**Flameproof three-phase induction motor, 0.75 kW**

**Who needs it**
- Chemical plants, paint shops and fuel depots drive small pumps, fans and conveyors in rooms where flammable gas may gather. A fault inside the motor must never light the room.

**Performance**
- 0.75 kW, continuous, at 1,400 rpm within 5%; peak torque at least twice rated.
- 415 V, 50 Hz; installers can reconnect it for 240 V. Earthing inside and outside.
- Shaft load: 450 N radial at mid-extension, 200 N axial either way.
- Bearings last 15,000 hours and are changed on site with hand tools.

**Safety and environment**
- Gas group IIB, class T4: no outer surface above 135 °C in a 50 °C room.
- Explosion pressure 7 bar; casing tested at 1.5 times that.
- Joint limits for certification: fixed joints at least 12.5 mm long, gap at most 0.15 mm; joints round the shaft at least 25 mm long, 0.1 to 0.3 mm on diameter.
- IP55 casing. A 12 mm finger can't touch moving parts, the shaft end aside.

**Must fit**
- Shaft end 19 × 40 mm, 6 mm key, M6 centre thread.
- IEC 80 feet: axis 80 mm high, 10 mm holes on 125 × 100 mm, first pair 50 mm behind the shaft shoulder.
- Our own adapter face: 120 mm across, spigot 80 × 3 mm, four M6 on 100 mm, on the centre lines; shaft shoulder 15 mm ahead of the face.
- M20 × 1.5 cable entry.

**Size and handling**
- At most 340 long, 180 wide, 250 mm high; at most 24 kg.
- A hoist point that takes 1.5 times the motor's weight.

**Making it**
- 3,000 a year, in our iron foundry and motor works.
- We have no high-pressure die-casting machine, and each order's tooling must suit this volume.

## Design

**What the gas asks for**

I can't keep gas out of a motor that breathes as it warms and cools, so the casing has to survive an explosion and cool whatever escapes. The test pressure is 1.5 × 7 = 10.5 bar. On a bore of about 121 mm that is 1.05 × 11,500 = 12 kN on each end. The other loads are small: 750 W at 1,380 rpm is 5.2 N m, and I size the torque path for 13 N m and the shaft for 500 N.

A flat joint 12.5 mm wide outside a 121 bore would reach a radius of 73. That closes the channel where I want cooling air, between a barrel of radius 66 and a cover of 74 inside. Screws outside it would bring their heads to a radius of 80, level with the soles. So the joints run along the axis: each end shield has a spigot 19 long in a 121 register. Behind the O-ring groove and the end chamfer, 13.1 mm of flame path remains. The play is 0.04, and 0.08 at the limits of H7/h7.

Each shaft opening gets a bore of 20.2 over a ground 19.95 land, 25.5 long. At a bare 25, any cut on the short side would fail the limit. Lip seals outside it keep out water only. Seal, flame path and bearing in a row make a long hub, so the rear hub reaches 8 mm into the ring of winding heads. The motor comes out 304 long.

**The box on top**

A bolted-on terminal box would add another flame joint, so I cast it with the frame. If box and motor shared one space, an explosion in one could compress the gas in the other before it burnt. A brass bush with six leads potted in epoxy therefore closes the floor between them, with 8.5 mm of full M20 thread.

The lid fits over a rim 17 high. After the chamfers its path is 13.3 long. The play is 0.09 across, and it reaches 0.15 when all four faces stand at their ±0.015 limits. Six studs and three links give star for 415 V, with the third link stored on another, or delta for 240 V. There is an M5 earth screw in the box and one outside.

The box takes the place of a top eyebolt. A single lug on one side would let the motor hang at roughly 45 degrees, with someone's hands steadying a swinging 21 kg. So a bent steel lug goes on each side, the two set diagonally across the centre of gravity, which I put about 102 behind the flange face. The near lug sits 166 behind that face and the far one 37, clear of gland and earth screw. A two-legged sling with legs at least 300 long clears the lid and carries the motor level.

**Iron, heat and air**

An aluminium frame would be lighter, but over a 100 K rise it grows 120 × 11e-6 × 100 = 0.13 mm more than the steel core, which is more than the 0.08 press fit that holds the stator. Grey iron GJL-250 keeps its grip and suits our foundry. With the core taken as rigid, the fit stretches the barrel to 0.08/120 × 110,000 = 73 MPa. Pressure at the 5.5 wall of the registers adds only 1.05 × 60.5/5.5 = 12 MPa.

I expect about 250 W of losses. Barrel and fins have at most 0.2 m² of surface; in still air, at 10 W/m²K, that means 125 K above a 50 °C room, well past 135 °C. So a fan on the tail blows along the fins. Its nine radial blades work in either direction of rotation. An estimated 12 l/s would warm by about 19 K. The fan is an antistatic grade of glass-filled nylon, moulded. The cover is drawn from 1.5 steel and pierced afterwards, with slots 6 wide.

**The electrical core**

Four poles give 1,500 rpm less slip. The stator is 120 outside, 75 bore and 80 long, with 24 slots and 112 turns of 0.6 wire in each coil. At 1.75 A the wire carries 1.75/0.283 = 6.2 A/mm². That puts 32 mm² of copper in a slot of about 75 mm², which still lets the coils be drawn in. Aramid paper 0.3 thick lines the slots and parts the coils in the heads.

The air gap is 0.25. Spigot play can set a shield 0.04 off centre at the limits, a sixth of the gap, so I won't go smaller.

Without a high-pressure machine, the cage is poured in a gravity die round the stacked rotor sheets. That calls for A356, which feeds well but conducts worse than pure aluminium, so the 22 bars are 50 mm² each. At 1,380 rpm the slip is 8%, which costs 750 × 0.08/0.92 = 65 W in the cage. The bars are skewed by one stator slot. Core sheets are stamped and interlocked, and the rotor is ground outside once it is on its shaft.

**Holding the rotor**

A spring alone could locate the shaft, but the wave washer gives 120 N and the load may push with 200 N. So the drive bearing takes thrust both ways: a bolted cap clamps its outer ring to the shield, and a circlip holds its inner ring to the shaft's shoulder. The rear bearing slides against the washer as the shaft grows.

The shaft is C45, turned and ground. Its weakest section is the circlip groove, 19 across and 67 from the load: 500 × 67 × 32/(π × 19³) = 49.7 MPa. Even a notch factor of four leaves it under 200 MPa, and C45 stands about 250 in reversed bending.

**Making the castings**

The frame is cast feet down. Its fins stand in parallel combs, 3.4 thick at the tips so that iron runs into them; the side combs and the bore need cores. On each shield the spigot, bearing seat and flame bore are turned in one chucking, because the air gap and the shaft's flame gap need them on one axis. Every screw hole into the enclosure is blind. Joint faces are masked from paint.

Bearings (6204, greased for life), seals, O-rings, circlips, washers, screws, studs, key and gland are bought.

**Putting it together**

The stator is lined, wound and varnished, then pressed in from the rear against a shoulder. The potted bush is tested on the bench and screwed in, and its tails are soldered to the winding through the open drive end. The rotor is warmed to 200 °C for its shaft, then ground and balanced. Rear bearing, cap, drive bearing and circlip follow. The drive shield slides over its bearing, and the four cap bolts go in from the side between the cage's blades. The rotor goes in with its shield; then come washer and rear shield, seals, fan and cover, terminals and lid, and last the lugs, plate and key.

**Check against the brief**

- Power, speed and peak torque: to be tested. I estimate 1,380 rpm and 12.3 N m against the 10.4 needed.
- 415 and 240 V, both earths: met.
- Shaft loads: met, 49.7 MPa nominal at the groove with 500 N. The 200 N axial puts at most 50 N on each cap bolt.
- Bearing life: the drive bearing sees 698 N radial and up to 320 N axial, about 1 kN equivalent. Against a 12.7 kN rating that gives some 24,000 hours. Met by rating; grease life to be tested.
- Bearing change by hand: to be tested. Two of the rear shield's own screws jack it off. The drive shield has four M5 threads too, but they meet the frame's bosses only once it is turned about 10°.
- T4 at 50 °C: to be tested.
- 10.5 bar: each shield screw carries 3 kN, or 213 MPa in class 8.8. The shield walls are 7 thick and see 1.24 × 1.05 × 55²/7² = 80 MPa as plates with free edges. The lid's roof, 6 thick and 84 wide, sees 0.43 × 1.05 × 84²/6² = 88 MPa. The iron breaks at about 250 MPa and the screws yield at 640. Met by calculation; every machined casting is still tested with water.
- Fixed joints: met at shields and lid, 13.1 long at the shortest and 0.15 at the widest. The bush's thread is judged by its turns instead: 5.7, over 8.5 mm, where IEC 60079-1 asks for five over 8 mm.
- Shaft joints: length met, gap not yet shown. It is 0.25, or 0.283 with the bore at its H8 limit, which leaves 0.017 for the land. The land has no tolerance yet; h6 would take 0.013 and must go on the shaft's drawing. The length is 25.5, which leaves 0.5 for the two cuts that end each bore.
- IP55: to be tested. The O-rings are squeezed by about a fifth.
- Finger guard: met, 6 at the grille and 8 at the outlet.
- Shaft end, feet, adapter face and cable entry: met as given.
- Size: met, 304 × 160 × 222 over lid, gland and cover.
- Mass: met, about 21 kg.
- Hoist point: met. 1.5 times the weight is 310 N, which puts 164 N in each leg of a sling with legs 300 long. Pulling on the eye's outer rim, along a line 11.6 from the washer's edge, a leg bends its lug to 164 × 11.6 × 6/(16 × 2.5²) = 114 MPa; its S355 yields at 355.
- Volume and tooling: no piece needs high-pressure die-casting. That the tooling suits 3,000 a year isn't shown; patterns, dies and moulds must be priced per motor before they are ordered.

The weak spots are choices I made. The lid joint has no margin at its limits, so every rim and mouth must be gauged. That the motor hangs level rests on my estimate of its centre of gravity: 5 mm of error along the shaft would tilt it by about 3 degrees, so the first motor must be balanced to find that centre before the lugs' places are fixed. Efficiency is only about 75%, partly because of the A356 cage. Gravity pouring may leave voids in the bars, so first castings get sectioned. Our adapter face does not take a standard B14 gearbox without an adapter.

design.py (build123d, millimetres) builds the pieces and their assembly, and ends with product, the parts list, where each made piece names the folder of its shop programs. Its other words: bodies: what moves as one, the first standing still; joins: how the copies of a body hold; joints: a tree, each at 0 in the pose drawn; flexible: thin and springy; order: each copy with the way it comes from, and how far; show: about six seconds of the product at work; stands: false if it is held, hung or bolted down; mounted: what a wall, door or bench holds; in_place: wound, tied or threaded where it sits; yearly: how many are made in a year; spec: the ratings, loads, sizes and flows of such a product; harnesses: wires and cables with their ends, holds and runs, cut to length; tolerances: datums, sizes and fits that matter, by piece. Part 1 of 2:

FILE: design.py
"""Flameproof three-phase cage motor, IEC frame 80: 0.75 kW, 415 V star, 50 Hz, four poles."""
from functools import cache
from math import atan, cos, degrees, radians, sin, tan

from build123d import *


# Places along the motor (_X) count from the flange face, heights (_Z) from the shaft's axis.
AXIS_H, DRAFT, MOULD_DRAFT, QUARTERS, THIRDS = 80, 1.5, 0.6, (0, 90, 180, 270), (0, 120, 240)
PITCH = {2.5: 0.45, 4: 0.7, 5: 0.8, 6: 1, 20: 1.5}
CLEAR = {2.5: 2.9, 4: 4.5, 5: 5.5, 6: 6.6}
DRILL_PAST, POINT = 2.5, 0.3
EDGE_BREAK = 0.3  # chamfer on those cut edges of the castings that a hand meets

# Frame; like shields and lid of grey iron GJL-250, and tested with water at TEST_BAR once machined
BARREL_R, FRONT_X, REAR_X, TEST_BAR = 66, -11, -196, 10.5
REGISTER_D, REGISTER_L, THROAT_D, LEAD_IN = 121, 19, 117, 0.5  # flame path of the shields
RING_LEAD = (0.9, 2.5)  # 20 degree lead-in for the O-rings
FIN_PITCH, FIN_TIPS, FIN_H, FIN_DRAFT, FIN_X = 11.5, (74, 73.5, 71.5, 68.5, 61), 20, 1.5, (-184, -22)
FIN_T = 3.4  # thick enough for iron to run in sand
CORNER_FIN, SHORT_FIN_X, SHORT_FINS = 4 * FIN_PITCH, -146, [(90, -4), (180, 4), (180, -4), (270, 4)]  # these end at the feet
LONG_FINS = [(turn, k) for turn in QUARTERS for k in range(-4, 5) if (turn, k) not in SHORT_FINS]
EAR_R, EAR_T, SCREW_R = 73.5, -FRONT_X, 67.5
SCREW_DEPTH, DRIVE_SCREW_DEPTH = 13.5, 12  # a full thread stays free under a screw that lacks its washer
BOSS, REAR_BOSS, BOSS_FLARE = (15, 18), (22, 21), 4
REAR_SCREW_TURN = 6  # beside the screws of the fan cover
FOOT_X, FOOT_Y, FOOT_T, FOOT_DRAFT, FOOT_EDGE, FOOT_CORNER = (-154, -22), (44, 72.5), 13, 3, 2, 4
FOOT_HOLLOW = (58, 17, 6)
LEG_Y, LEG_TOP_Z, LEG_SLOPE, FOOT_BLEND, RELIEF_H, END_RELIEF = 48, -44, 6, 3.5, 3, (20, 2, 4)
FOOT_HOLE_D, FOOT_HOLE_X, SPANNER_ROOM = 10, (-135, -35), 16  # IEC 80 feet
FOOT_HOLES = [(x, y) for x in FOOT_HOLE_X for y in (-62.5, 62.5)]
HUMP_X = (FOOT_HOLE_X[0] + SPANNER_ROOM, FOOT_HOLE_X[1] - SPANNER_ROOM)  # midway between the bolts
LUG_X, LUG_Y, LUG_Z, LUG_W, LUG_BOSS_Z, LUG_DEPTH = -166, -63.5, 56, 16, (3 * FIN_PITCH, 64), 15
FAR_LUG_X = -37  # diagonally across the centre of gravity from the near lug, clear of gland and earth screw
LUG_SEAT_Z, SEAT_STEP = 38, 1.2  # the step that milling leaves below the lug's seat
PLATE_X, PLATE_Y, PLATE, PLATE_HOLES, PLATE_DEPTH = -103.5, -74.5, (94, 49, 0.8), (85, 40), 6

# Terminal box and lid
BOX_X, SEAT_Z, LID_SCREWS = -77.5, 82, (105, 70)
BOX = (116, 81, 5.5)  # wide enough for a cast wall round the lid screws
MOUTH, RIM_H, RIM_T, RIM_PLAY, RIM_LEAD = (105, 70, 24), 17, 4.5, 0.045, 1  # flame path of the lid
RIM_BAND = 0.015  # each way on each face of rim and mouth, for a flame gap of 0.15 at most
BUSH_X, BUSH_Z, BOARD_X, BOARD_Z, BOARD_DEPTH = -51, 77, -84, 87, 9
EARTH_AT, EARTH_PAD, EARTH_DEPTH, EARTH_SLOT = (-113, -12), (12, 12, 5), 10.5, (12, 2.5)  # the slot keeps the outer earth lead from turning
PADS = [(BUSH_X, 0, (30, 30, 14), BUSH_Z), (BOARD_X, 0, (11, 32, 5), BOARD_Z), (*EARTH_AT, EARTH_PAD, SEAT_Z)]
ENTRY_X, ENTRY_Y, ENTRY_Z, GLAND_X, OUTER_EARTH_X = (-128, -80), 50, 68, -112, -88
ENTRY_M, ENTRY_DEPTH, ENTRY_DRILLED, ENTRY_SEAT_Z = 20, 22, 25, 53  # M20 x 1.5 for gland and lead bush
LID, LID_BULGE, LID_CORNER, LID_EDGE, LID_WALL = (123, 94), (1.5, 3.5), 9, 2.5, 6
DOME_X, DOME_H, DOME_R = -9, 60, (200, 450)
LID_ROOM, MOUTH_DEPTH = (113, 86, 41), RIM_H + 1
LID_SCREW_SEAT, LID_RECESS_D = 40, 10
CORD, GROOVE_W, GROOVE_DEPTH, GROOVE_AT = 2, 2.65, 1.6, 2.7  # O-rings
LID_LEAD = 2.7  # this chamfer leads the lid onto the rim and squeezes its O-ring by a fifth

# Shields: z runs outward from the frame's end
FLANGE_D, SPIGOT_D, SPIGOT_H, FLANGE_PCD, FLANGE_DEPTH = 120, 80, 3, 100, 10
STEP_R, STEP_H, DISH_R, DISH_Z, NOSE_R = 64.5, 5, 35.5, 6, 22
EAR_ROOT, EAR_TIP, EAR_HOLE_TURN = (-12, 25), (-6, 18), 15
RECESS_D, RECESS_DEPTH, DRAIN_D, DRAIN_TURN = 9.2, 5.7, 5, 45
DRIVE_NOSE = EAR_T + SPIGOT_H
REAR_NOSE, REAR_WALL, REAR_EAR_T, REAR_RIM_R, EAR_FLARE = 21, 6, 10, 53, 2
REAR_EARS = [(turn - 5, turn + 11) for turn in QUARTERS]  # in line with the frame's bosses
COVER_LUGS = [(turn - 3.5, turn + 3.5) for turn in THIRDS[1:]]  # for the lower screws of the fan cover, each in line with a fin
JACK_TURNS = (89, 269)  # M5 threads in which two of its screws push the rear shield off
SPIGOT_PLAY, SKIRT_R, HUB_R, INNER_Z = 0.04, 55, 29, -1  # spigots H7/h7
BEARING, RACE_D, BALL_D, SHOULDER_D = (20, 47, 14), 28.6, 7.9, 41  # 6204
SEAL, SEAL_DEPTH, SEAL_LEAD = (20, 37, 7), 7.5, (0.4, 1.2)  # radial shaft seal in a DIN 3760 seat
FLAME_D, FLAME_L, FLAME_GAP = 20.2, 25.5, 0.25  # flame path of the shaft, 0.5 longer than the limit
CLIP_GROOVE, CLIP_T, WAVE, WAVE_T, WAVES = (19, 1.3), 1.2, (40, 46.5, 3), 0.5, 4  # DIN 471 20 and wave washer
CAP_D, CAP_T, CAP_PCD, CAP_TURN, CAP_DEPTH, CAP_NIP = 68, 2.5, 58, 45, 10, 0.1  # the inner cap clamps the drive bearing
SHOULDER, REAR_SHOULDER = (SEAL_DEPTH + FLAME_L + relief for relief in (2, 0.5))
# A hub: its nose, and how far behind that the bearing's shoulder and the inner end lie
DRIVE_HUB, REAR_HUB = (DRIVE_NOSE, SHOULDER, SHOULDER + BEARING[2] - CAP_NIP), (REAR_NOSE, REAR_SHOULDER, 51)

# Stator and rotor
CORE_X, CORE_L, STATOR_D, BORE_D, AIR_GAP, STATOR_TIGHT, ROTOR_TIGHT = -150, 80, 120, 75, 0.25, 0.08, 0.04
VOLTS, AMPS, TURNS, WIRE_D, LAMINATION, ROTOR_D = 415, 1.75, 112, 0.6, 0.5, BORE_D - 2 * AIR_GAP
SLOTS, SLOT_R, SLOT_W, SLOT_CORNER, SLOT_MOUTH = 24, (39.3, 50.5), (5.6, 8.4), 2.5, 2.5
TOOTH_TIP = (38.3, 4)  # radius and width of the slot's roof
LINER_T, CUFF, WEDGE_AT, WEDGE_LAP = 0.3, 3, 40.65, 2.5
SLOT_FLARE = atan((SLOT_W[1] - SLOT_W[0]) / 2 / (SLOT_R[1] - LINER_T - SLOT_R[0]))
WEDGE_R, WEDGE_BEND = (SLOT_W[0] / 2 - LINER_T) * cos(SLOT_FLARE) + (WEDGE_AT - SLOT_R[0]) * sin(SLOT_FLARE), 180 - 2 * degrees(SLOT_FLARE)
COILS, SEPARATOR, SEPARATOR_AT = SLOTS // 2, (26, 18), (36, 28)
HEAD_R, HEAD_GAP, HEAD_L = (39.5, 54), 4, 24
BARS, BAR_R, BAR_D, SKEW, ROTOR_BORE = 22, (24, 34), (2.5, 5), 360 / SLOTS, 26
RING_R, RING_T, STIRRERS, STIRRER = (18, 36.8), 7, 12, (11, 3.6, 6)
ROTOR_STAMPED = (ROTOR_BORE - 0.1, BORE_D)  # bore and outside before grinding
GATE_FLAT = 36.5  # where the gate is cut off the end ring

# Fan and cover
FAN_X, FAN_D, FAN_T, FAN_HUB_D, FAN_L, BLADES, BLADE_H = -219, 120, 2.5, 23, 20, 9, 19
FAN_BLEND = FAN_T / 2  # between hub, disc and blades
FAN_BORE, FAN_FLAT, FAN_TIGHT, FAN_GROOVE, FAN_CLIP_X = 17, 7, 0.1, (16.2, 1.1), FAN_X - FAN_L - 0.15  # DIN 471 17
COVER_X, COVER_R, COVER_T, COVER_L, COVER_SKIRT, COVER_END_R, COVER_CORNER = -190, 75.5, 1.5, 59, 24, 70, 10
FLUTE_TURNS, FLUTE_R, FLUTE_FLOOR, FLUTE_BOW, FLUTE_BLEND = (-40, 40), 23.5, 68.5, 260, 3.5
GRILLE_W, GRILLE_SPOKE, GRILLE_SIDES, GRILLE_R = 6, 3, 6, (16, 24.5, 33, 41.5)  # rings of slots over the fan's eye
COVER_SEAT_R, COVER_SCREW_X, COVER_DEPTH = COVER_R - COVER_T - 0.15, REAR_X - REAR_EAR_T / 2, 8.5

# Shaft: IEC 60072 end 19 x 40 with a DIN 6885 key and an M6 centre thread
END_D, END_L, TIP_X, TAIL_X, END_DEPTH, COLLAR = 19, 40, 55, -244, 16, (30, 4)
KEY, KEY_X, KEY_DEPTH = (32, 6, 6), TIP_X - END_L / 2, 3.5
KEYWAY = (KEY[0], KEY[1] - 0.02)  # P9
DRIVE_NOSE_X, REAR_NOSE_X = FRONT_X + DRIVE_NOSE, REAR_X - REAR_NOSE
DRIVE_BEARING_X, REAR_BEARING_X = DRIVE_NOSE_X - SHOULDER - BEARING[2], REAR_NOSE_X + REAR_SHOULDER + WAVE[2]
LAND_D, JOURNAL_D, ABUTMENT_D, ROTOR_LEAD = FLAME_D - FLAME_GAP, BEARING[0] + 0.01, 25.8, 3
CENTRES, CENTRE_DEPTH = (7, 5), cos(radians(30))  # 60 degree centres at both ends
SHAFT_STEPS = [  # diameter, and where it ends
    (END_D, TIP_X - END_L), (LAND_D, DRIVE_NOSE_X - SHOULDER),
    (JOURNAL_D, DRIVE_BEARING_X), (ABUTMENT_D, CORE_X + CORE_L), (ROTOR_BORE + ROTOR_TIGHT, CORE_X),
    (COLLAR[0], CORE_X - COLLAR[1]), (ABUTMENT_D, REAR_BEARING_X + BEARING[2]), (JOURNAL_D, REAR_BEARING_X),
    (LAND_D, FAN_X), (FAN_BORE, TAIL_X)]
SHAFT = [(d, start, end) for (d, end), start in zip(SHAFT_STEPS, [TIP_X] + [x for _, x in SHAFT_STEPS])]

# Lifting lug, from its bolt
LUG_T, LUG_TAIL, LUG_BEND_AT, LUG_BEND, LUG_BEND_R, LUG_ARM, LUG_EYE_D = 2.5, 12, 9, 30, 4, 10, 8

# Terminals
BUSH_AF, BUSH_HEAD, BUSH_L, BUSH_BORE, BUSH_RELIEF, BUSH_KEY = 24, 6, 12, 13, (17.7, 2.5), (15, 1, 4.15)
LEAD_D, LEAD_CIRCLE_R, CABLE_D, GLAND_L, GLAND_THREAD_L = 2.3, 4, 7, 48, 15
BOARD, STUD_PITCH, STUD_POCKET, BOARD_RECESS = (36, 56, 14), 20, (7.2, 9), (8, 9)
LINK_W, LAYER, NUT_H = 10, 0.8, 3.2
STUDS = [(BOARD_X + i * STUD_PITCH / 2, j * STUD_PITCH) for i in (1, -1) for j in (-1, 0, 1)]
BOARD_SCREWS = [(BOARD_X, side * STUD_PITCH / 2) for side in (-1, 1)]
# On each stud: a nut, the winding's lug, a washer, a nut, three layers of links, washers or supply lug, a spring washer and a nut.
TERMINAL_Z = BOARD_Z + BOARD[2] + NUT_H
LINK_Z = TERMINAL_Z + 2 * LAYER + NUT_H
LOCK_Z = LINK_Z + 3 * LAYER

# Washers: bore, outside and thickness; spring and lock washers are plain rings, as pressed flat
SPRING_WASHER, SAFETY_WASHER, LUG_WASHER, STUD_WASHER = (5.1, 8.8, 1.6), (5.3, 9, 0.6), (6.4, 12, 1.6), (4.3, 9, LAYER)
EARTH_WASHER, LOCK_WASHER, BOARD_WASHER = (5.3, 10, 1), (5.3, 10, 0.6), (4.1, 7, 1.2)

UP = (Align.CENTER, Align.CENTER, Align.MIN)
DOWN = (Align.CENTER, Align.CENTER, Align.MAX)
AHEAD, BEHIND, NEAR, FAR, ABOVE, BELOW = [1, 0, 0], [-1, 0, 0], [0, -1, 0], [0, 1, 0], [0, 0, 1], [0, 0, -1]
FACING_NEAR, FACING_FAR = Rot(90, 0, 0), Rot(-90, 0, 0)
END_HOLES = [(Rot(turn - off, 0, 0) * Pos(x, 0, SCREW_R) * Rot(0, tilt, 0), 5, depth)
             for x, off, tilt, depth in ((FRONT_X, 0, 90, DRIVE_SCREW_DEPTH), (REAR_X, REAR_SCREW_TURN, -90, SCREW_DEPTH)) for turn in QUARTERS]
COVER_HOLES = [Rot(0, 0, turn) * Pos(COVER_SEAT_R, 0, REAR_EAR_T / 2) * Rot(0, 90, 0) for turn in THIRDS]
OUTER_EARTH = (OUTER_EARTH_X, ENTRY_Y - EARTH_SLOT[1], ENTRY_Z)
LUG_SIDES = [Pos(LUG_X, 0, 0), Pos(FAR_LUG_X, 0, 0) * Rot(0, 0, 180)]
LUG_SEATS = [side * Pos(0, LUG_Y, LUG_Z) * FACING_NEAR for side in LUG_SIDES]
CORE_ENDS = (Pos(0, 0, CORE_L), Rot(180, 0, 0))
SEPARATORS = [end * Rot(0, 0, 360 * k / COILS) * Pos(*SEPARATOR_AT, HEAD_L - SEPARATOR[1] / 2) * Plane.YZ.location for end in CORE_ENDS for k in range(COILS)]


def polar(r, angle):
    return r * cos(radians(angle)), r * sin(radians(angle))


def grid(size, x=0):
    return [(x + i * size[0] / 2, j * size[1] / 2) for i, j in ((1, 1), (-1, 1), (-1, -1), (1, -1))]


def grown(size, by):
    """Length, width and corner radius of a rounded rectangle, larger all round."""
    return size[0] + 2 * by, size[1] + 2 * by, size[2] + by


def turned(points, blends=(), radius=2):
    """A solid of revolution about z through (r, z) points, rounded at the blends."""
    with BuildPart() as part:
        with BuildSketch(Plane.XZ) as sketch:
            Polygon(*points, align=None)
            if blends:
                fillet([sketch.vertices().sort_by_distance(p)[0] for p in blends], radius)
        revolve(axis=Axis.Z)
    return part.part


def ring(bore, outside, height):
    return turned([(bore / 2, 0), (outside / 2, 0), (outside / 2, height), (bore / 2, height)])


def tapped(d, depth):
    """The room of a blind tapped hole, down from z = 0."""
    core, floor = d - PITCH[d], depth + DRILL_PAST
    return turned([(0, 0), (d / 2, 0), (d / 2, -depth), (core / 2, -depth), (core / 2, -floor), (0, -floor - POINT * core)])


def square_edges(part, way, level):
    """The outside edges where steep walls meet the cut faces that look this way, at this distance along it."""
    axis, faces = Axis((0, 0, 0), way), part.faces()
    walls = {e for f in faces if abs(f.normal_at().dot(axis.direction)) < 0.2 and f.center().dot(axis.direction) < level for e in f.edges()}
    return ShapeList(e for f in faces.filter_by(axis).filter_by_position(axis, level - 0.1, level + 0.1) for e in f.outer_wire().edges() if e in walls)


def mouths(*faces):
    """The rims of the round holes in these faces."""
    return [e for face in faces for wire in face.inner_wires() for e in wire.edges() if e.is_closed]


def finned_section(fins, sunk):
    """Fins, each given by the turn of its comb and its number from the comb's middle, on a disc just inside the barrel."""
    root = FIN_T / 2 + FIN_H * tan(radians(FIN_DRAFT))
    with BuildSketch() as section:
        Circle(BARREL_R - sunk)
        with Locations([Rot(0, 0, turn) * Pos(k * FIN_PITCH, FIN_TIPS[abs(k)]) for turn, k in fins]):
            Polygon((-root, -FIN_H), (root, -FIN_H), (FIN_T / 2, 0), (-FIN_T / 2, 0), align=None)
        fillet([v for v in section.vertices() if Vector(v).length > BARREL_R + 5], 1.5)
        fillet([v for v in section.edges().filter_by(GeomType.LINE).vertices() if Vector(v).length < BARREL_R + 3], 1.5)
    return section.sketch


def ear_section(root, tip, r):
    """An ear that spans the angles root at the rim of the flange, and the angles tip at its outside."""
    with BuildSketch() as section:
        with BuildLine():
            arc = CenterArc((0, 0), r, tip[0], tip[1] - tip[0])
            Polyline(arc @ 1, polar(FLANGE_D / 2 - 1, root[1]), polar(FLANGE_D / 2 - 1, root[0]), arc @ 0)
        make_face()
    return section.sketch


def screw_boss(width, length):
    """A boss on the barrel for one shield screw; z runs inward from the frame's end."""
    with BuildPart() as boss:
        with BuildSketch():
            foot = width / 2 + BOSS_FLARE
            Polygon((STATOR_D / 2, -foot), (EAR_R, -width / 2), (EAR_R, width / 2), (STATOR_D / 2, foot), align=None)
        extrude(amount=length)
        add(turned([(SKIRT_R, 0), (EAR_R, 0), (EAR_R, length - 2), (SKIRT_R, length)], [(EAR_R, length - 2)], 1), mode=Mode.INTERSECT)
    return boss.part


def foot_side(span, blend=0):
    """A prism across the foot whose ends lean in above the sole, and may blend into it."""
    top, (rear, front) = FOOT_T - AXIS_H, span
    with BuildPart() as prism:
        with BuildSketch(Plane.XZ) as side:
            Polygon((rear, top), (front, top), (front - LEG_SLOPE, LEG_TOP_Z), (rear + LEG_SLOPE, LEG_TOP_Z), align=None)
            with Locations(((rear + front) / 2, top)):
                Rectangle(front - rear + 2 * blend, FOOT_EDGE, align=(Align.CENTER, Align.MAX))
            if blend:
                fillet([side.vertices().sort_by_distance((x, top))[0] for x in span], blend)
        extrude(amount=AXIS_H, dir=(0, 1, 0))
    return prism.part


def foot_hollow():
    with BuildPart() as hollow:
        with BuildSketch(Plane.XY.offset(-AXIS_H)), Locations((sum(HUMP_X) / 2, sum(FOOT_Y) / 2 - 1)):
            RectangleRounded(*FOOT_HOLLOW)
        extrude(amount=FOOT_T + RELIEF_H, taper=10)
    return hollow.part


@cache
def foot():
    """The far foot: a sole, a leg along its inner edge, and a hollow hump between the bolts."""
    sole, top, edge = -AXIS_H, FOOT_T - AXIS_H, FOOT_Y[1] - FOOT_EDGE
    with BuildPart() as hump:
        with BuildSketch(Plane.YZ):
            with BuildLine():
                arc = RadiusArc((LEG_Y - 1, LEG_TOP_Z), (edge, top), 60)
                Polyline(arc @ 1, (LEG_Y - 1, top), arc @ 0)
            make_face()
        extrude(amount=REAR_X, dir=(1, 0, 0))
        add(foot_side(HUMP_X, FOOT_BLEND), mode=Mode.INTERSECT)
    with BuildPart() as leg:
        add(foot_side((FOOT_X[0] + 2, FOOT_X[1] - 2)))
        split(bisect_by=Plane.XZ.offset(-LEG_Y))
        fillet(leg.faces().sort_by(Axis.Y)[-1].edges().group_by(Axis.Z)[1], FOOT_EDGE)
        with BuildSketch(Plane.YZ.offset(sum(FOOT_X) / 2)), Locations((LEG_Y + FOOT_BLEND, top + FOOT_BLEND)):
            Rectangle(FOOT_BLEND, FOOT_BLEND, align=Align.MAX)
            Circle(FOOT_BLEND, mode=Mode.SUBTRACT)
        extrude(amount=(FOOT_X[1] - FOOT_X[0]) / 2 - 5, both=True)
    with BuildPart() as part:
        add(block(sum(FOOT_X) / 2, 0, (FOOT_X[1] - FOOT_X[0], 2 * FOOT_Y[1], FOOT_CORNER), -top, -sole).mirror(Plane.XY))
        fillet(part.edges().group_by(Axis.Z)[-1], FOOT_EDGE)
        add([leg.part, hump.part])
        split(bisect_by=Plane((0, FOOT_Y[0], sole), z_dir=(0, *polar(1, FOOT_DRAFT))))
        with BuildSketch(Plane.XZ), Locations((sum(HUMP_X) / 2, sole)):
            Trapezoid(HUMP_X[1] - HUMP_X[0] + 2, RELIEF_H, 45, align=(Align.CENTER, Align.MIN))
        extrude(amount=-AXIS_H, mode=Mode.SUBTRACT)
        with BuildSketch(*[Plane.YZ.offset(x) for x in FOOT_X]), Locations((sum(FOOT_Y) / 2 - 1, sole)):
            Trapezoid(*END_RELIEF[:2], 45, align=(Align.CENTER, Align.MIN))
        extrude(amount=END_RELIEF[2], both=True, mode=Mode.SUBTRACT)
        add(foot_hollow(), mode=Mode.SUBTRACT)
    return part.part


def box_well(stock=0):
    """The room in the terminal box, down to the barrel, round the pads for bush, board and earth screw"""
    with BuildPart() as well:
        with BuildSketch(Plane.XY.offset(SEAT_Z + RIM_H + stock)), Locations((BOX_X, 0)):
            RectangleRounded(*grown(MOUTH, -RIM_T))
        extrude(amount=CORNER_FIN - SEAT_Z - RIM_H, taper=DRAFT)
        with BuildSketch(Plane.YZ):
            Circle(BARREL_R)
        extrude(amount=REAR_X, mode=Mode.SUBTRACT)
        fillet([e for e in well.edges() if e.bounding_box().max.Z < BUSH_Z], 2)
        add([block(x, y, size, CORNER_FIN, z + stock) for x, y, size, z in PADS], mode=Mode.SUBTRACT)
    return well.part


def block(x, y, size, z0, z1):
    """A drafted block with round corners; size is its top."""
    with BuildPart() as part:
        with Locations((x, y, z0)):
            Box(*size[:2], z1 - z0, align=UP)
        draft(part.faces().sort_by(Axis.Z)[1:-1], Plane.XY.offset(z1), DRAFT)
        fillet(part.edges().group_by(Axis.Z)[1], size[2])
    return part.part


@cache
def frame_body():
    """The frame's outside, without bore, well and holes."""
    with BuildPart() as body:
        for fins, x, sunk in ((LONG_FINS, FRONT_X, 0.2), (SHORT_FINS, SHORT_FIN_X, 0.4)):
            with BuildSketch(Plane.YZ.offset(REAR_X)):
                add(finned_section(fins, sunk))
            extrude(amount=x - REAR_X, dir=(1, 0, 0))
        rear, front = FIN_X
        add(Plane.YZ * turned([(0, rear), (60, rear), (80, rear + 4), (80, front - 4), (60, front), (0, front)]), mode=Mode.INTERSECT)
        with BuildSketch(Plane.YZ.offset(REAR_X)):
            Circle(BARREL_R)
        extrude(amount=FRONT_X - REAR_X)
        add([Rot(turn, 0, 0) * Plane.ZY.offset(-FRONT_X).location * screw_boss(*BOSS) for turn in QUARTERS])
        add([Rot(turn, 0, 0) * Plane.YZ.offset(REAR_X).location * screw_boss(*REAR_BOSS) for turn in QUARTERS])
        add([foot(), foot().mirror(Plane.XZ)])
        add(block(BOX_X, 0, BOX, CORNER_FIN, SEAT_Z))
        add(block(BOX_X, 0, (LID_SCREWS[0] - 2, 2 * CORNER_FIN, 1), CORNER_FIN, LUG_Z))  # fills the slits beside the box
        add([block(sum(ENTRY_X) / 2, ENTRY_Y / 2, (ENTRY_X[1] - ENTRY_X[0], ENTRY_Y + 2 * SEAT_STEP, 1), CORNER_FIN, SEAT_Z),
             *[side * block(0, LUG_Y / 2, (LUG_W, 2 * SEAT_STEP - LUG_Y, 1), *LUG_BOSS_Z) for side in LUG_SIDES]])
        with BuildSketch(Plane.XZ.offset(-PLATE_Y)), Locations(grid(PLATE_HOLES, PLATE_X)):
            Circle(3.5)
        extrude(amount=-15)
    return body.part


def make_frame():
    seat, register, throat, stop = STATOR_D / 2, REGISTER_D / 2, THROAT_D / 2, CORE_X + CORE_L
    mouth, lead_l, step = register + RING_LEAD[0], RING_LEAD[1], FRONT_X - REGISTER_L - 1
    with BuildPart() as frame:
        add(frame_body())
        with BuildSketch(Plane.XY.offset(SEAT_Z)), Locations((BOX_X, 0)):
            RectangleRounded(*grown(MOUTH, -RIM_PLAY))
        extrude(amount=RIM_H)
        chamfer(frame.faces().sort_by(Axis.Z)[-1].edges(), RIM_LEAD)
        add(box_well(), mode=Mode.SUBTRACT)
        add(Plane.YZ * turned([
            (0, REAR_X), (mouth, REAR_X), (register, REAR_X + lead_l), (register, CORE_X - 2), (seat, CORE_X), (seat, stop), (throat, stop),
            (throat, step), (register, step), (register, FRONT_X - lead_l), (mouth, FRONT_X), (0, FRONT_X)]), mode=Mode.SUBTRACT)
        with Locations(*[side * Pos(0, LUG_Y - 2, LUG_SEAT_Z) for side in LUG_SIDES], Pos(sum(ENTRY_X) / 2, ENTRY_Y + 2, ENTRY_SEAT_Z)):
            Box(BOX[0], 4, SEAT_Z, align=UP, mode=Mode.SUBTRACT)  # milled seats of lugs and gland
        with BuildSketch(Plane(Pos(OUTER_EARTH) * FACING_FAR)), Locations((EARTH_SLOT[0], 0)):
            SlotCenterToCenter(2 * EARTH_SLOT[0], EARTH_SLOT[0])
        extrude(amount=EARTH_SLOT[1], mode=Mode.SUBTRACT)
        holes = [*END_HOLES, (Pos(OUTER_EARTH) * FACING_FAR, 5, EARTH_DEPTH), (Pos(*EARTH_AT, SEAT_Z), 5, EARTH_DEPTH)]
        holes += [(Pos(x, y, SEAT_Z), 5, SCREW_DEPTH) for x, y in grid(LID_SCREWS, BOX_X)]
        holes += [(Pos(x, y, BOARD_Z), 4, BOARD_DEPTH) for x, y in BOARD_SCREWS]
        holes += [(Pos(x, PLATE_Y, z) * FACING_NEAR, 2.5, PLATE_DEPTH) for x, z in grid(PLATE_HOLES, PLATE_X)]
        holes += [(place, 6, LUG_DEPTH) for place in LUG_SEATS]
        add([place * tapped(d, depth) for place, d, depth in holes], mode=Mode.SUBTRACT)
        with Locations(Pos(BUSH_X, 0, BUSH_Z), Pos(GLAND_X, ENTRY_Y, ENTRY_Z) * FACING_FAR):
            Cylinder(ENTRY_M / 2, ENTRY_DEPTH, align=DOWN, mode=Mode.SUBTRACT)
            Cylinder((ENTRY_M - PITCH[ENTRY_M]) / 2, ENTRY_DRILLED, align=DOWN, mode=Mode.SUBTRACT)
        with Locations([(x, y, -AXIS_H) for x, y in FOOT_HOLES]):
            Cylinder(FOOT_HOLE_D / 2, FOOT_T, align=UP, mode=Mode.SUBTRACT)
        cuts = [(BELOW, AXIS_H), (AHEAD, FRONT_X), (ABOVE, SEAT_Z), (NEAR, -LUG_Y), (FAR, -LUG_Y), (FAR, ENTRY_Y)]  # soles, drive end, seats of lid, lugs and gland
        chamfer([e for cut in cuts for e in square_edges(frame.part, *cut)] + mouths(*frame.faces().group_by(Axis.Z)[0]), EDGE_BREAK)
    return frame.part


def shield_inside(nose, _, length):
    """The (r, z) outline of what a shield has inside the frame: bearing hub, wall and spigot"""
    spigot = (REGISTER_D - SPIGOT_PLAY) / 2
    return [(0, nose - length), (HUB_R, nose - length), (HUB_R + 1.5, INNER_Z), (SKIRT_R - 1, INNER_Z), (SKIRT_R, -REGISTER_L),
            (spigot - LEAD_IN, -REGISTER_L), (spigot, LEAD_IN - REGISTER_L), (spigot, 0)]


def shield_cuts(nose, shoulder, length):
    """Seal seat, flame bore, bearing seat and O-ring groove."""
    relief = SEAL_DEPTH + FLAME_L
    steps = [(SEAL[1], SEAL_LEAD[1], SEAL_DEPTH), (FLAME_D, SEAL_DEPTH, relief), (SHOULDER_D, relief, shoulder), (BEARING[1], shoulder, length - LEAD_IN)]
    bore = [(d / 2, nose - z) for d, *span in steps for z in span]
    return [turned([(0, nose), (SEAL[1] / 2 + SEAL_LEAD[0], nose), *bore, (BEARING[1] / 2 + LEAD_IN, nose - length), (0, nose - length)]),
            Pos(0, 0, -GROOVE_AT - GROOVE_W) * ring(REGISTER_D - 2 * GROOVE_DEPTH, REGISTER_D, GROOVE_W)]


def cap_holes():
    return [Pos(*polar(CAP_PCD / 2, CAP_TURN + turn), DRIVE_NOSE - DRIVE_HUB[2]) * Rot(180, 0, 0) for turn in QUARTERS]


def drive_shield_body():
    inside, rim, spigot, lobe = shield_inside(*DRIVE_HUB), FLANGE_D / 2, SPIGOT_D / 2, (CAP_D - CAP_PCD) / 2
    step, dish, hub_z = [(STEP_R, STEP_H), (rim + 0.5, STEP_H)], [(DISH_R - 3, DISH_Z), (NOSE_R + 4, DISH_Z)], inside[0][1]
    with BuildPart() as body:
        add(turned([*inside, (STEP_R + 0.5, 0), *step, (rim, EAR_T), (spigot, EAR_T), (spigot, DRIVE_NOSE),
                    (DISH_R, DRIVE_NOSE), *dish, (NOSE_R, DRIVE_NOSE), (0, DRIVE_NOSE)], inside[2:4] + dish, 3))
        fillet(body.edges().filter_by(GeomType.CIRCLE).filter_by_position(Axis.Z, STEP_H - 0.1, STEP_H + 0.1), 1.5)
        with BuildSketch(), PolarLocations(0, 4):
            add(ear_section(EAR_ROOT, EAR_TIP, EAR_R))
        extrude(amount=EAR_T, taper=DRAFT)
        with Locations((0, 0, INNER_Z)), PolarLocations(FLANGE_PCD / 2, 4):
            Cone(6.5, 8, 7.5, align=DOWN)  # keep the flange holes blind
        with Locations((0, 0, hub_z)), PolarLocations(CAP_PCD / 2, 4, CAP_TURN):
            Cone(lobe, lobe + 1, -hub_z, align=UP)  # for the bolts of the bearing cap
    return body.part


def make_drive_shield():
    with BuildPart() as shield:
        add(drive_shield_body())
        chamfer(shield.edges().group_by(Axis.Z)[-1].sort_by(SortBy.LENGTH)[-1], LEAD_IN)
        add([*shield_cuts(*DRIVE_HUB), *[place * tapped(4, CAP_DEPTH) for place in cap_holes()]], mode=Mode.SUBTRACT)
        with Locations((0, 0, EAR_T)):
            with PolarLocations(FLANGE_PCD / 2, 4):
                add(tapped(6, FLANGE_DEPTH), mode=Mode.SUBTRACT)
            with PolarLocations(SCREW_R, 4):
                CounterBoreHole(CLEAR[5] / 2, RECESS_D / 2, RECESS_DEPTH, EAR_T)
            with PolarLocations(SCREW_R, 4, EAR_HOLE_TURN):
                Hole(5 / 2, EAR_T)  # M5
            with Locations(polar(SPIGOT_D / 2, DRAIN_TURN)):
                Cylinder(DRAIN_D / 2, SPIGOT_H, align=UP, mode=Mode.SUBTRACT)
        flange = shield.faces().filter_by(Axis.Z).group_by(Axis.Z)[-2]
        ear_backs = square_edges(shield.part, BELOW, 0).filter_by(lambda e: e.center().length > SCREW_R)
        chamfer([*square_edges(shield.part, ABOVE, EAR_T), *mouths(*flange), *ear_backs], EDGE_BREAK)
        chamfer(square_edges(shield.part, BELOW, 0), EDGE_BREAK)  # the rim between the ears
    return shield.part


def rear_shield_body(stock=0):
    """A rim as thick as the ears carries their load into wall and spigot."""
    inside, top = shield_inside(*REAR_HUB), REAR_EAR_T + stock
    wall = [(REAR_RIM_R - REAR_EAR_T + REAR_WALL, REAR_WALL), (HUB_R - 3, REAR_WALL)]
    with BuildPart() as body:
        add(turned([*inside, (BARREL_R, 0), (BARREL_R - 0.5, top), (REAR_RIM_R + stock, top), *wall, (NOSE_R + 2, REAR_NOSE), (0, REAR_NOSE)], inside[2:4] + wall, 3))
        with BuildSketch():
            add([ear_section((a - EAR_FLARE, b + EAR_FLARE), (a, b), COVER_SEAT_R + 2) for a, b in REAR_EARS + COVER_LUGS])
        extrude(amount=top, taper=DRAFT)
    return body.part


def make_rear_shield():
    with BuildPart() as shield:
        add(rear_shield_body())
        add([*shield_cuts(*REAR_HUB), ring(2 * COVER_SEAT_R, 2 * AXIS_H, REAR_EAR_T)], mode=Mode.SUBTRACT)
        with Locations((0, 0, REAR_EAR_T)):
            with PolarLocations(SCREW_R, 4, REAR_SCREW_TURN):
                Hole(CLEAR[5] / 2, REAR_EAR_T)
            with Locations([polar(SCREW_R, turn) for turn in JACK_TURNS]):
                Hole(5 / 2, REAR_EAR_T)  # M5
        add([place * tapped(4, COVER_DEPTH) for place in COVER_HOLES], mode=Mode.SUBTRACT)
    return shield.part


def lid_outline(inset):
    corners = grid((LID[0] - 2 * inset, LID[1] - 2 * inset))
    with BuildSketch() as outline:
        with BuildLine():
            for k in range(4):
                SagittaArc(corners[k - 1], corners[k], -LID_BULGE[k % 2])
        make_face()
        fillet(outline.vertices(), LID_CORNER - inset)
    return outline.sketch


def dome(inset):
    """The crown of the lid, a barrel that is curved more along the motor than across it."""
    along, across = (r - inset for r in DOME_R)
    with BuildPart() as barrel:
        with BuildSketch(Plane.XY.offset(DOME_H - DOME_R[0])):
            with Locations((DOME_X - along + across, 0)):
                Circle(across)
            with Locations((DOME_X - along, 0)):
                Rectangle(2 * along, LID[0], mode=Mode.INTERSECT)
        revolve(axis=Axis((DOME_X, 0, DOME_H - DOME_R[0]), (0, 1, 0)))
    return barrel.part


def lid_body():
    with BuildPart() as body:
        extrude(lid_outline(0), amount=DOME_H, taper=DRAFT)
        add(dome(0), mode=Mode.INTERSECT)
        fillet(body.faces().sort_by(Axis.Z)[-1].edges(), LID_EDGE)
    return body.part


def lid_room():
    with BuildPart() as room:
        with BuildSketch(Plane.XY.offset(MOUTH_DEPTH)):
            RectangleRounded(*LID_ROOM)
        extrude(amount=DOME_H, taper=DRAFT)
        add(dome(LID_WALL), mode=Mode.INTERSECT)
        fillet(room.faces().sort_by(Axis.Z)[-1].edges(), 4)
    return room.part


def make_lid():
    with BuildPart() as lid:
        add(lid_body())
        add(lid_room(), mode=Mode.SUBTRACT)
        with BuildSketch():
            RectangleRounded(*MOUTH)
        extrude(amount=MOUTH_DEPTH, mode=Mode.SUBTRACT)
        chamfer(lid.faces().sort_by(Axis.Z)[0].inner_wires()[0].edges(), LID_LEAD)
        with Locations([(x, y, DOME_H) for x, y in grid(LID_SCREWS)]):
            CounterBoreHole(CLEAR[5] / 2, LID_RECESS_D / 2, DOME_H - LID_SCREW_SEAT)
        chamfer([*square_edges(lid.part, BELOW, 0), *mouths(lid.faces().sort_by(Axis.Z)[-1])], EDGE_BREAK)
    return lid.part


def cover_form(inset):
    """The solid inside the cover's outer skin (inset 0) or inner skin (inset COVER_T)."""
    r, end = COVER_R - inset, (COVER_END_R - inset, COVER_L - inset)
    with BuildPart() as form:
        with BuildSketch(Plane.XZ) as sketch:
            with BuildLine():
                Polyline(end, (0, end[1]), (0, 0), (r, 0), (r, COVER_SKIRT))
                TangentArc((r, COVER_SKIRT), end, tangent=(0, 1))
            make_face()
            fillet(sketch.vertices().sort_by_distance(end)[0], COVER_CORNER - inset)
        revolve(axis=Axis.Z)
        for turn in FLUTE_TURNS:
            with Locations(Rot(0, 0, turn) * Pos(FLUTE_FLOOR - FLUTE_BOW, 0) * Rot(90, 0, 180)):
                Torus(FLUTE_BOW + FLUTE_R, FLUTE_R + inset, mode=Mode.SUBTRACT)
            flute = form.faces().sort_by_distance((*polar(FLUTE_FLOOR, turn), COVER_SKIRT))[0]
            fillet([e for e in flute.edges() if e.center().Z > 1], FLUTE_BLEND - inset)
    return form.part


def grille_slots():
    """Each slot's place, and the distance between the centres of its ends."""
    half = radians(180 / GRILLE_SIDES)
    return [(Rot(0, 0, 360 * k / GRILLE_SIDES) * Pos(0, r), round(2 * r * tan(half) - (GRILLE_W + GRILLE_SPOKE) / cos(half)))
            for r in GRILLE_R for k in range(GRILLE_SIDES)]


def make_fan_cover():
    with BuildPart() as cover:
        add(cover_form(0))
        add(cover_form(COVER_T), mode=Mode.SUBTRACT)
        with BuildSketch(Plane.XY.offset(COVER_L)):
            for place, length in grille_slots():
                with Locations(place):
                    SlotCenterToCenter(length, GRILLE_W)
        extrude(amount=-COVER_T, mode=Mode.SUBTRACT)
        with Locations((0, 0, COVER_X - COVER_SCREW_X)), PolarLocations(COVER_R, len(THIRDS)):
            Cylinder(CLEAR[4] / 2, 4 * COVER_T, rotation=(0, 90, 0), mode=Mode.SUBTRACT)
    return cover.part


def fan_bore(taper):
    """Moulded with a taper and broached straight, so that it grips shaft and flat all along"""
    r = (FAN_BORE - FAN_TIGHT) / 2
    with BuildPart() as bore:
        add(turned([(0, 0), (r, 0), (r - FAN_L * tan(radians(taper)), FAN_L), (0, FAN_L)]))
        split(bisect_by=Plane((0, FAN_FLAT - FAN_TIGHT / 2, 0), z_dir=(0, *polar(1, 180 + taper))))
        Cone(FAN_BORE / 2 + LEAD_IN, FAN_FLAT - LEAD_IN, FAN_T, align=UP)
    return bore.part


def make_fan(bore_taper=0):
    with BuildPart() as fan:
        Cylinder(FAN_D / 2 + 2 * FAN_BLEND, FAN_T, align=UP)
        Cone(FAN_HUB_D / 2 + 0.25, FAN_HUB_D / 2, FAN_L, align=UP)
        with BuildSketch(), PolarLocations((FAN_D + FAN_BORE) / 4, BLADES):
            Rectangle((FAN_D - FAN_BORE) / 2 + 1, 2)
        extrude(amount=BLADE_H, taper=MOULD_DRAFT)
        fillet(fan.edges().filter_by_position(Axis.Z, FAN_T - 0.1, BLADE_H - 1).filter_by(lambda e: e.center().length < FAN_D / 2), FAN_BLEND)
        Cone(FAN_D / 2, FAN_D / 2 - FAN_L * tan(radians(MOULD_DRAFT)), FAN_L, align=UP, mode=Mode.INTERSECT)  # blades and blends run out at the rim
        add(fan_bore(bore_taper), mode=Mode.SUBTRACT)
    return fan.part


def make_shaft():
    with BuildPart() as shaft:
        add(turned([(0, TIP_X), *[(d / 2, z) for d, *span in SHAFT for z in span], (0, TAIL_X)]))
        ends = shaft.edges().filter_by(GeomType.CIRCLE).sort_by(Axis.Z)
        chamfer([ends[0], ends[-1]], LEAD_IN)
        with Locations((0, 0, CORE_X + CORE_L)):
            Cone((ROTOR_BORE + ROTOR_TIGHT) / 2, ABUTMENT_D / 2, ROTOR_LEAD, align=UP)  # leads the core onto its seat
        for (root, width), z in ((FAN_GROOVE, FAN_CLIP_X - FAN_GROOVE[1]), (CLIP_GROOVE, DRIVE_BEARING_X + BEARING[2])):
            add(Pos(0, 0, z) * ring(root, FAN_HUB_D, width), mode=Mode.SUBTRACT)
        with Locations((0, 0, TIP_X)):
            add(tapped(6, END_DEPTH), mode=Mode.SUBTRACT)
        for place, d in zip((Pos(0, 0, TIP_X), Pos(0, 0, TAIL_X) * Rot(180, 0, 0)), CENTRES):
            add(place * turned([(0, 0), (d / 2, 0), (0, -d * CENTRE_DEPTH)]), mode=Mode.SUBTRACT)
        with BuildSketch(Plane.ZX.offset(END_D / 2 - KEY_DEPTH)), Locations((KEY_X, 0)):
            SlotOverall(*KEYWAY)
        with BuildSketch(Plane.ZX.offset(FAN_FLAT)), Locations(((FAN_X + TAIL_X) / 2, 0)):
            Rectangle(FAN_X - TAIL_X, FAN_BORE)
        extrude(amount=KEY_DEPTH, mode=Mode.SUBTRACT)
    return shaft.part


def slot_section(inset=0):
    """A stator slot between parallel teeth, or the room inside its liner."""
    (r0, r1), (w0, w1) = SLOT_R, (w / 2 - inset for w in SLOT_W)
    with BuildSketch() as slot:
        Polygon((r0, -w0), (r1 - inset, -w1), (r1 - inset, w1), (r0, w0), align=None)
        fillet(slot.vertices().group_by(Axis.X)[-1], SLOT_CORNER - inset)
    return slot.sketch


def wedge_section(inset=0):
    """The outline of a wedge, from the tooth tips to between the legs of the liner, or the room inside it."""
    end = WEDGE_AT - WEDGE_R * sin(SLOT_FLARE) + WEDGE_LAP
    half = (WEDGE_R - inset) / cos(SLOT_FLARE) + (end - WEDGE_AT) * tan(SLOT_FLARE)
    with BuildSketch() as section:
        with BuildLine():
            crown = CenterArc((WEDGE_AT, 0), WEDGE_R - inset, 180 - WEDGE_BEND / 2, WEDGE_BEND)
            Polyline(crown @ 1, (end, -half), (end, half), crown @ 0)
        make_face()
    return section.sketch


def make_stator_core(outside=STATOR_D + STATOR_TIGHT):
    roof = [(TOOTH_TIP[0], TOOTH_TIP[1] / 2), (SLOT_R[0], SLOT_W[0] / 2)]
    with BuildPart() as core:
        with BuildSketch():
            Circle(outside / 2)
            Circle(BORE_D / 2, mode=Mode.SUBTRACT)
            with PolarLocations(0, SLOTS):
                add(slot_section(), mode=Mode.SUBTRACT)
                Polygon(*[(r, -w) for r, w in roof], *roof[::-1], align=None, mode=Mode.SUBTRACT)
            with PolarLocations(BORE_D / 2, SLOTS):
                Rectangle(SLOT_MOUTH, SLOT_MOUTH, mode=Mode.SUBTRACT)
        extrude(amount=CORE_L)
    return core.part


def make_slot_liner():
    with BuildPart() as liner:
        with BuildSketch(Plane.XY.offset(-CUFF)):
            add(slot_section())
            add(slot_section(LINER_T), mode=Mode.SUBTRACT)
        extrude(amount=CORE_L + 2 * CUFF)
    return liner.part


def make_slot_wedge():
    """A half-round channel over the wires, whose legs lap those of the liner."""
    with BuildPart() as wedge:
        with BuildSketch(Plane.XY.offset(-CUFF)):
            add(wedge_section())
            add(wedge_section(LINER_T), mode=Mode.SUBTRACT)
        extrude(amount=CORE_L + 2 * CUFF)
    return wedge.part


def make_phase_separator():
    """Lies between two coils where they cross in a head."""
    with BuildPart() as separator:
        Box(*SEPARATOR, LINER_T, align=UP)
    return separator.part


def make_winding():
    """The coils of all three phases as one body"""
    head = [(HEAD_R[0], HEAD_GAP), (HEAD_R[1], HEAD_GAP), (HEAD_R[1], HEAD_L), (HEAD_R[0], HEAD_L)]
    with BuildPart() as winding:
        with BuildSketch(Plane.XY.offset(-2 * HEAD_GAP)), PolarLocations(0, SLOTS):
            add(slot_section(LINER_T))
            Rectangle(2 * wedge_section().bounding_box().max.X, SLOT_W[1], mode=Mode.SUBTRACT)
            add(wedge_section(LINER_T))
        extrude(amount=CORE_L + 4 * HEAD_GAP)
        with Locations(*CORE_ENDS):
            add(turned(head, head, 3.5))
            add(turned([(0, 0), (BORE_D / 2, 0), (HEAD_R[0] - 0.2, HEAD_GAP), (HEAD_R[0] - 0.2, HEAD_L), (0, HEAD_L)]), mode=Mode.SUBTRACT)
        add([place * make_phase_separator() for place in SEPARATORS], mode=Mode.SUBTRACT)
    return winding.part


def rotor_bars():
    """The pear-shaped bars, skewed by one stator slot."""
    (r0, r1), (w0, w1) = BAR_R, (d / 2 for d in BAR_D)
    with BuildSketch() as section:
        with BuildLine():
            ThreePointArc((r1, -w1), (r1 + w1, 0), (r1, w1))
            Line((r1, w1), (r0, w0))
            ThreePointArc((r0, w0), (r0 - w0, 0), (r0, -w0))
            Line((r0, -w0), (r1, -w1))
        make_face()
    bar = Solid.extrude_linear_with_rotation(section.face(), (0, 0, 0), (0, 0, CORE_L), SKEW)
    return [bar.rotate(Axis.Z, 360 * k / BARS) for k in range(BARS)]


def make_rotor_core(bore=ROTOR_BORE, outside=ROTOR_D):
    with BuildPart() as core:
        add(ring(bore, outside, CORE_L))
        add(rotor_bars(), mode=Mode.SUBTRACT)
    return core.part


def end_ring():
    with BuildPart() as end:
        add(turned([(RING_R[0], 0), (RING_R[1], 0), (RING_R[1] - 0.1, RING_T), (RING_R[0] + 0.5, RING_T)]))
        with BuildSketch(Plane.XY.offset(RING_T)), PolarLocations(sum(RING_R) / 2, STIRRERS):
            RectangleRounded(*STIRRER[:2], 1)
        extrude(amount=STIRRER[2], taper=3)
        split(bisect_by=Plane((GATE_FLAT, 0, 0), z_dir=(-1, 0, -tan(radians(MOULD_DRAFT)))))
    return end.part


def make_cage():
    with BuildPart() as cage:
        with Locations(*CORE_ENDS):
            add(end_ring())
        add(rotor_bars())
    return cage.part


def make_bearing_cap():
    with BuildPart() as cap:
        add(ring(SHOULDER_D, CAP_D, CAP_T))
        with PolarLocations(CAP_PCD / 2, 4, CAP_TURN):
            Hole(CLEAR[4] / 2)
    return cap.part


def make_lifting_lug():
    """Lies on z = 0 with its bolt hole at the origin; the eye is bent up."""
    hinge = Axis((0, LUG_BEND_AT, LUG_T + LUG_BEND_R), (1, 0, 0))
    with BuildPart() as eye:
        with BuildSketch(), Locations((0, LUG_BEND_AT + LUG_ARM)):
            Rectangle(LUG_W, LUG_ARM, align=(Align.CENTER, Align.MAX))
            Circle(LUG_W / 2)
            Circle(LUG_EYE_D / 2, mode=Mode.SUBTRACT)
        extrude(amount=LUG_T)
    with BuildPart() as lug:
        with BuildSketch() as tail:
            with Locations((0, -LUG_TAIL)):
                Rectangle(LUG_W, LUG_TAIL + LUG_BEND_AT, align=(Align.CENTER, Align.MIN))
            fillet(tail.vertices().group_by(Axis.Y)[0], LUG_T)
            Circle(CLEAR[6] / 2, mode=Mode.SUBTRACT)
        extrude(amount=LUG_T)
        revolve(lug.faces().sort_by(Axis.Y)[-1], hinge, LUG_BEND)
        add(eye.part.rotate(hinge, LUG_BEND))
    return lug.part


def make_rating_plate():
    with BuildPart() as plate:
        with BuildSketch():
            RectangleRounded(*PLATE[:2], 1)
            with Locations(grid(PLATE_HOLES)):
                Circle(CLEAR[2.5] / 2, mode=Mode.SUBTRACT)
        extrude(amount=PLATE[2])
    return plate.part


def bush_room():
    """The bore of the lead bush, with the groove that keys the resin."""
    r, (key_d, key_z, key_w) = BUSH_BORE / 2, BUSH_KEY
    return turned([(0, -BUSH_L), (r, -BUSH_L), (r, key_z), (key_d / 2, key_z), (key_d / 2, key_z + key_w), (r, key_z + key_w), (r, BUSH_HEAD), (0, BUSH_HEAD)])


def make_lead_bush():
    neck, relief, r = BUSH_RELIEF[0] / 2, BUSH_RELIEF[1], ENTRY_M / 2
    with BuildPart() as bush:
        add(hexagon(BUSH_AF, BUSH_HEAD))
        add(turned([(0, 0), (neck, 0), (neck, -relief), (r, -relief), (r, 1 - BUSH_L), (r - 1, -BUSH_L), (0, -BUSH_L)]))
        add(bush_room(), mode=Mode.SUBTRACT)
    return bush.part


def make_lead_seal():
    with BuildPart() as seal:
        add(bush_room())
        with PolarLocations(LEAD_CIRCLE_R, 6):
            Hole(LEAD_D / 2)
    return seal.part


def make_terminal_board():
    with BuildPart() as board:
        with BuildSketch():
            RectangleRounded(*BOARD[:2], 4)
        extrude(amount=BOARD[2], taper=1)
        with BuildSketch(), GridLocations(STUD_PITCH, STUD_PITCH, 2, 3):
            RegularPolygon(STUD_POCKET[0] / 2 + 0.1, 6, major_radius=False)
        extrude(amount=STUD_POCKET[1], taper=1, mode=Mode.SUBTRACT)
        with GridLocations(STUD_PITCH, STUD_PITCH, 2, 3):
            Cone(CLEAR[4] / 2 + 0.1, CLEAR[4] / 2 - 0.15, BOARD[2], align=UP, mode=Mode.SUBTRACT)
        with Locations((0, 0, BOARD[2])), GridLocations(0, STUD_PITCH, 1, 2):
            Cone(BOARD_RECESS[0] / 2, BOARD_RECESS[0] / 2 + 0.2, BOARD_RECESS[1], align=DOWN, mode=Mode.SUBTRACT)
            Cone(CLEAR[4] / 2, CLEAR[4] / 2 + 0.25, BOARD[2], align=DOWN, mode=Mode.SUBTRACT)
    return board.part


def make_link():
    with BuildPart() as link:
        with BuildSketch():
            SlotCenterToCenter(STUD_PITCH, LINK_W, rotation=90)
            with GridLocations(0, STUD_PITCH, 1, 2):
                Circle(CLEAR[4] / 2, mode=Mode.SUBTRACT)
        extrude(amount=LAYER)
    return link.part


# Bought parts
def hexagon(across, height, bore=0):
    with BuildPart() as part:
        with BuildSketch():
            RegularPolygon(across / 2, 6, major_radius=False)
        extrude(amount=height)
        if bore:
            Hole(bore / 2)
    return part.part


def make_bolt(d, length, across, head_h, slot=0):
    with BuildPart() as bolt:
        add(hexagon(across, head_h))
        Cone(across / 2 + 2 * head_h, across / 2 - 0.2, head_h, align=UP, mode=Mode.INTERSECT)
        Cylinder(d / 2, length, align=DOWN)
        if slot:
            with Locations((0, 0, head_h)):
                Box(slot, across, slot, align=DOWN, mode=Mode.SUBTRACT)
    return bolt.part


def make_socket_screw(d, length, head_d, key):
    with BuildPart() as screw:
        add(turned([(0, -length), (d / 2, -length), (d / 2, 0), (head_d / 2, 0), (head_d / 2, d), (0, d)], [(head_d / 2, d)], 0.5))
        add(Pos(0, 0, d / 2) * hexagon(key, d), mode=Mode.SUBTRACT)
    return screw.part

def make_pan_screw(d, length, head_d, head_h):
    with BuildPart() as screw:
        add(turned([(0, -length), (d / 2, -length), (d / 2, 0), (head_d / 2, 0), (head_d / 2, head_h), (0, head_h)], [(head_d / 2, head_h)], head_h / 2))
        with Locations(Pos(0, 0, head_h), Pos(0, 0, head_h) * Rot(0, 0, 90)):
            Box(d, d / 4, head_h, mode=Mode.SUBTRACT)
    return screw.part


def make_key():
    with BuildPart() as key:
        with BuildSketch():
            SlotOverall(*KEY[:2])
        extrude(amount=KEY[2])
    return key.part


def make_circlip(bore, outside, thick, gap):
    with BuildPart() as clip:
        add(ring(bore, outside, thick))
        Box(gap, outside, thick, align=(Align.CENTER, Align.MIN, Align.MIN), mode=Mode.SUBTRACT)
    return clip.part


def make_bearing():
    with BuildPart() as balls, Locations((0, 0, BEARING[2] / 2)):
        Torus((BEARING[0] + BEARING[1]) / 4, BALL_D / 2)
    return ring(BEARING[0], RACE_D, BEARING[2]) - balls.part, ring(RACE_D + 0.2, *BEARING[1:]) + balls.part


def make_wave_washer():
    swing = (WAVE[2] + 0.2 - WAVE_T) / 2
    rims = [Edge.make_spline([(*polar(d / 2, a), swing * (1 - cos(radians(WAVES * a)))) for a in range(0, 360, 15)], periodic=True) for d in WAVE[:2]]
    return Solid.extrude(Face.make_surface_from_curves(*rims), (0, 0, WAVE_T))


def make_shaft_seal():
    lip, r, h = LAND_D / 2 - 0.15, SEAL[1] / 2 + 0.1, SEAL[2]
    return turned([(r, 0), (r, -h), (r - 2, -h), (r - 2, -2), (lip + 2, -2), (lip + 2, -5.5), (lip, -5), (lip, -4), (lip + 0.5, -3), (lip + 0.5, 0)])


def make_lid_ring():
    middle = LID_LEAD * (1 - sin(radians(45)))
    with BuildPart() as cord:
        with BuildSketch(mode=Mode.PRIVATE) as path:
            RectangleRounded(*grown(MOUTH, middle))
        with BuildSketch(Plane.XZ), Locations((MOUTH[0] / 2 + middle, middle)):
            Circle(CORD / 2)
        sweep(path=path.wire())
    return cord.part


def make_gland():
    with BuildPart() as gland:
        with Locations((0, 0, -GLAND_THREAD_L)):
            Cylinder(ENTRY_M / 2, GLAND_L, align=UP)
        add([hexagon(BUSH_AF, 6), Pos(0, 0, 9) * hexagon(BUSH_AF, 10), Pos(0, 0, 22) * hexagon(BUSH_AF, 9)])
        Hole(CABLE_D / 2)
        Cylinder(CABLE_D, GLAND_THREAD_L, align=DOWN, mode=Mode.SUBTRACT)
    return gland.part


def at(x, y, z):
    return Pos(x, y, AXIS_H + z)


def forward(x):
    """On the shaft's axis, with z toward the drive end."""
    return at(x, 0, 0) * Plane.YZ.location


def backward(x):
    return at(x, 0, 0) * Plane.ZY.location


if __name__ == "__main__":
    drive, rear, stack = forward(FRONT_X), backward(REAR_X), forward(CORE_X)
    bearings = [forward(DRIVE_BEARING_X), forward(REAR_BEARING_X)]
    drive_screws = [drive * Pos(*polar(SCREW_R, turn), EAR_T - RECESS_DEPTH) for turn in QUARTERS]
    rear_screws = [rear * Pos(*polar(SCREW_R, turn + REAR_SCREW_TURN), REAR_EAR_T) for turn in QUARTERS]
    lid_screws = [at(x, y, SEAT_Z + LID_SCREW_SEAT) for x, y in grid(LID_SCREWS, BOX_X)]
    cap_bolts = [drive * place * Pos(0, 0, CAP_NIP + CAP_T) for place in cap_holes()]
    board_screws = [at(x, y, BOARD_Z + BOARD[2] - BOARD_RECESS[1]) for x, y in BOARD_SCREWS]
    # The inner earth washer lies on the ring lug of the cable's earth core; outside, the lug goes between two plated washers, clear of the iron.
    outer_earth = at(*OUTER_EARTH) * FACING_FAR
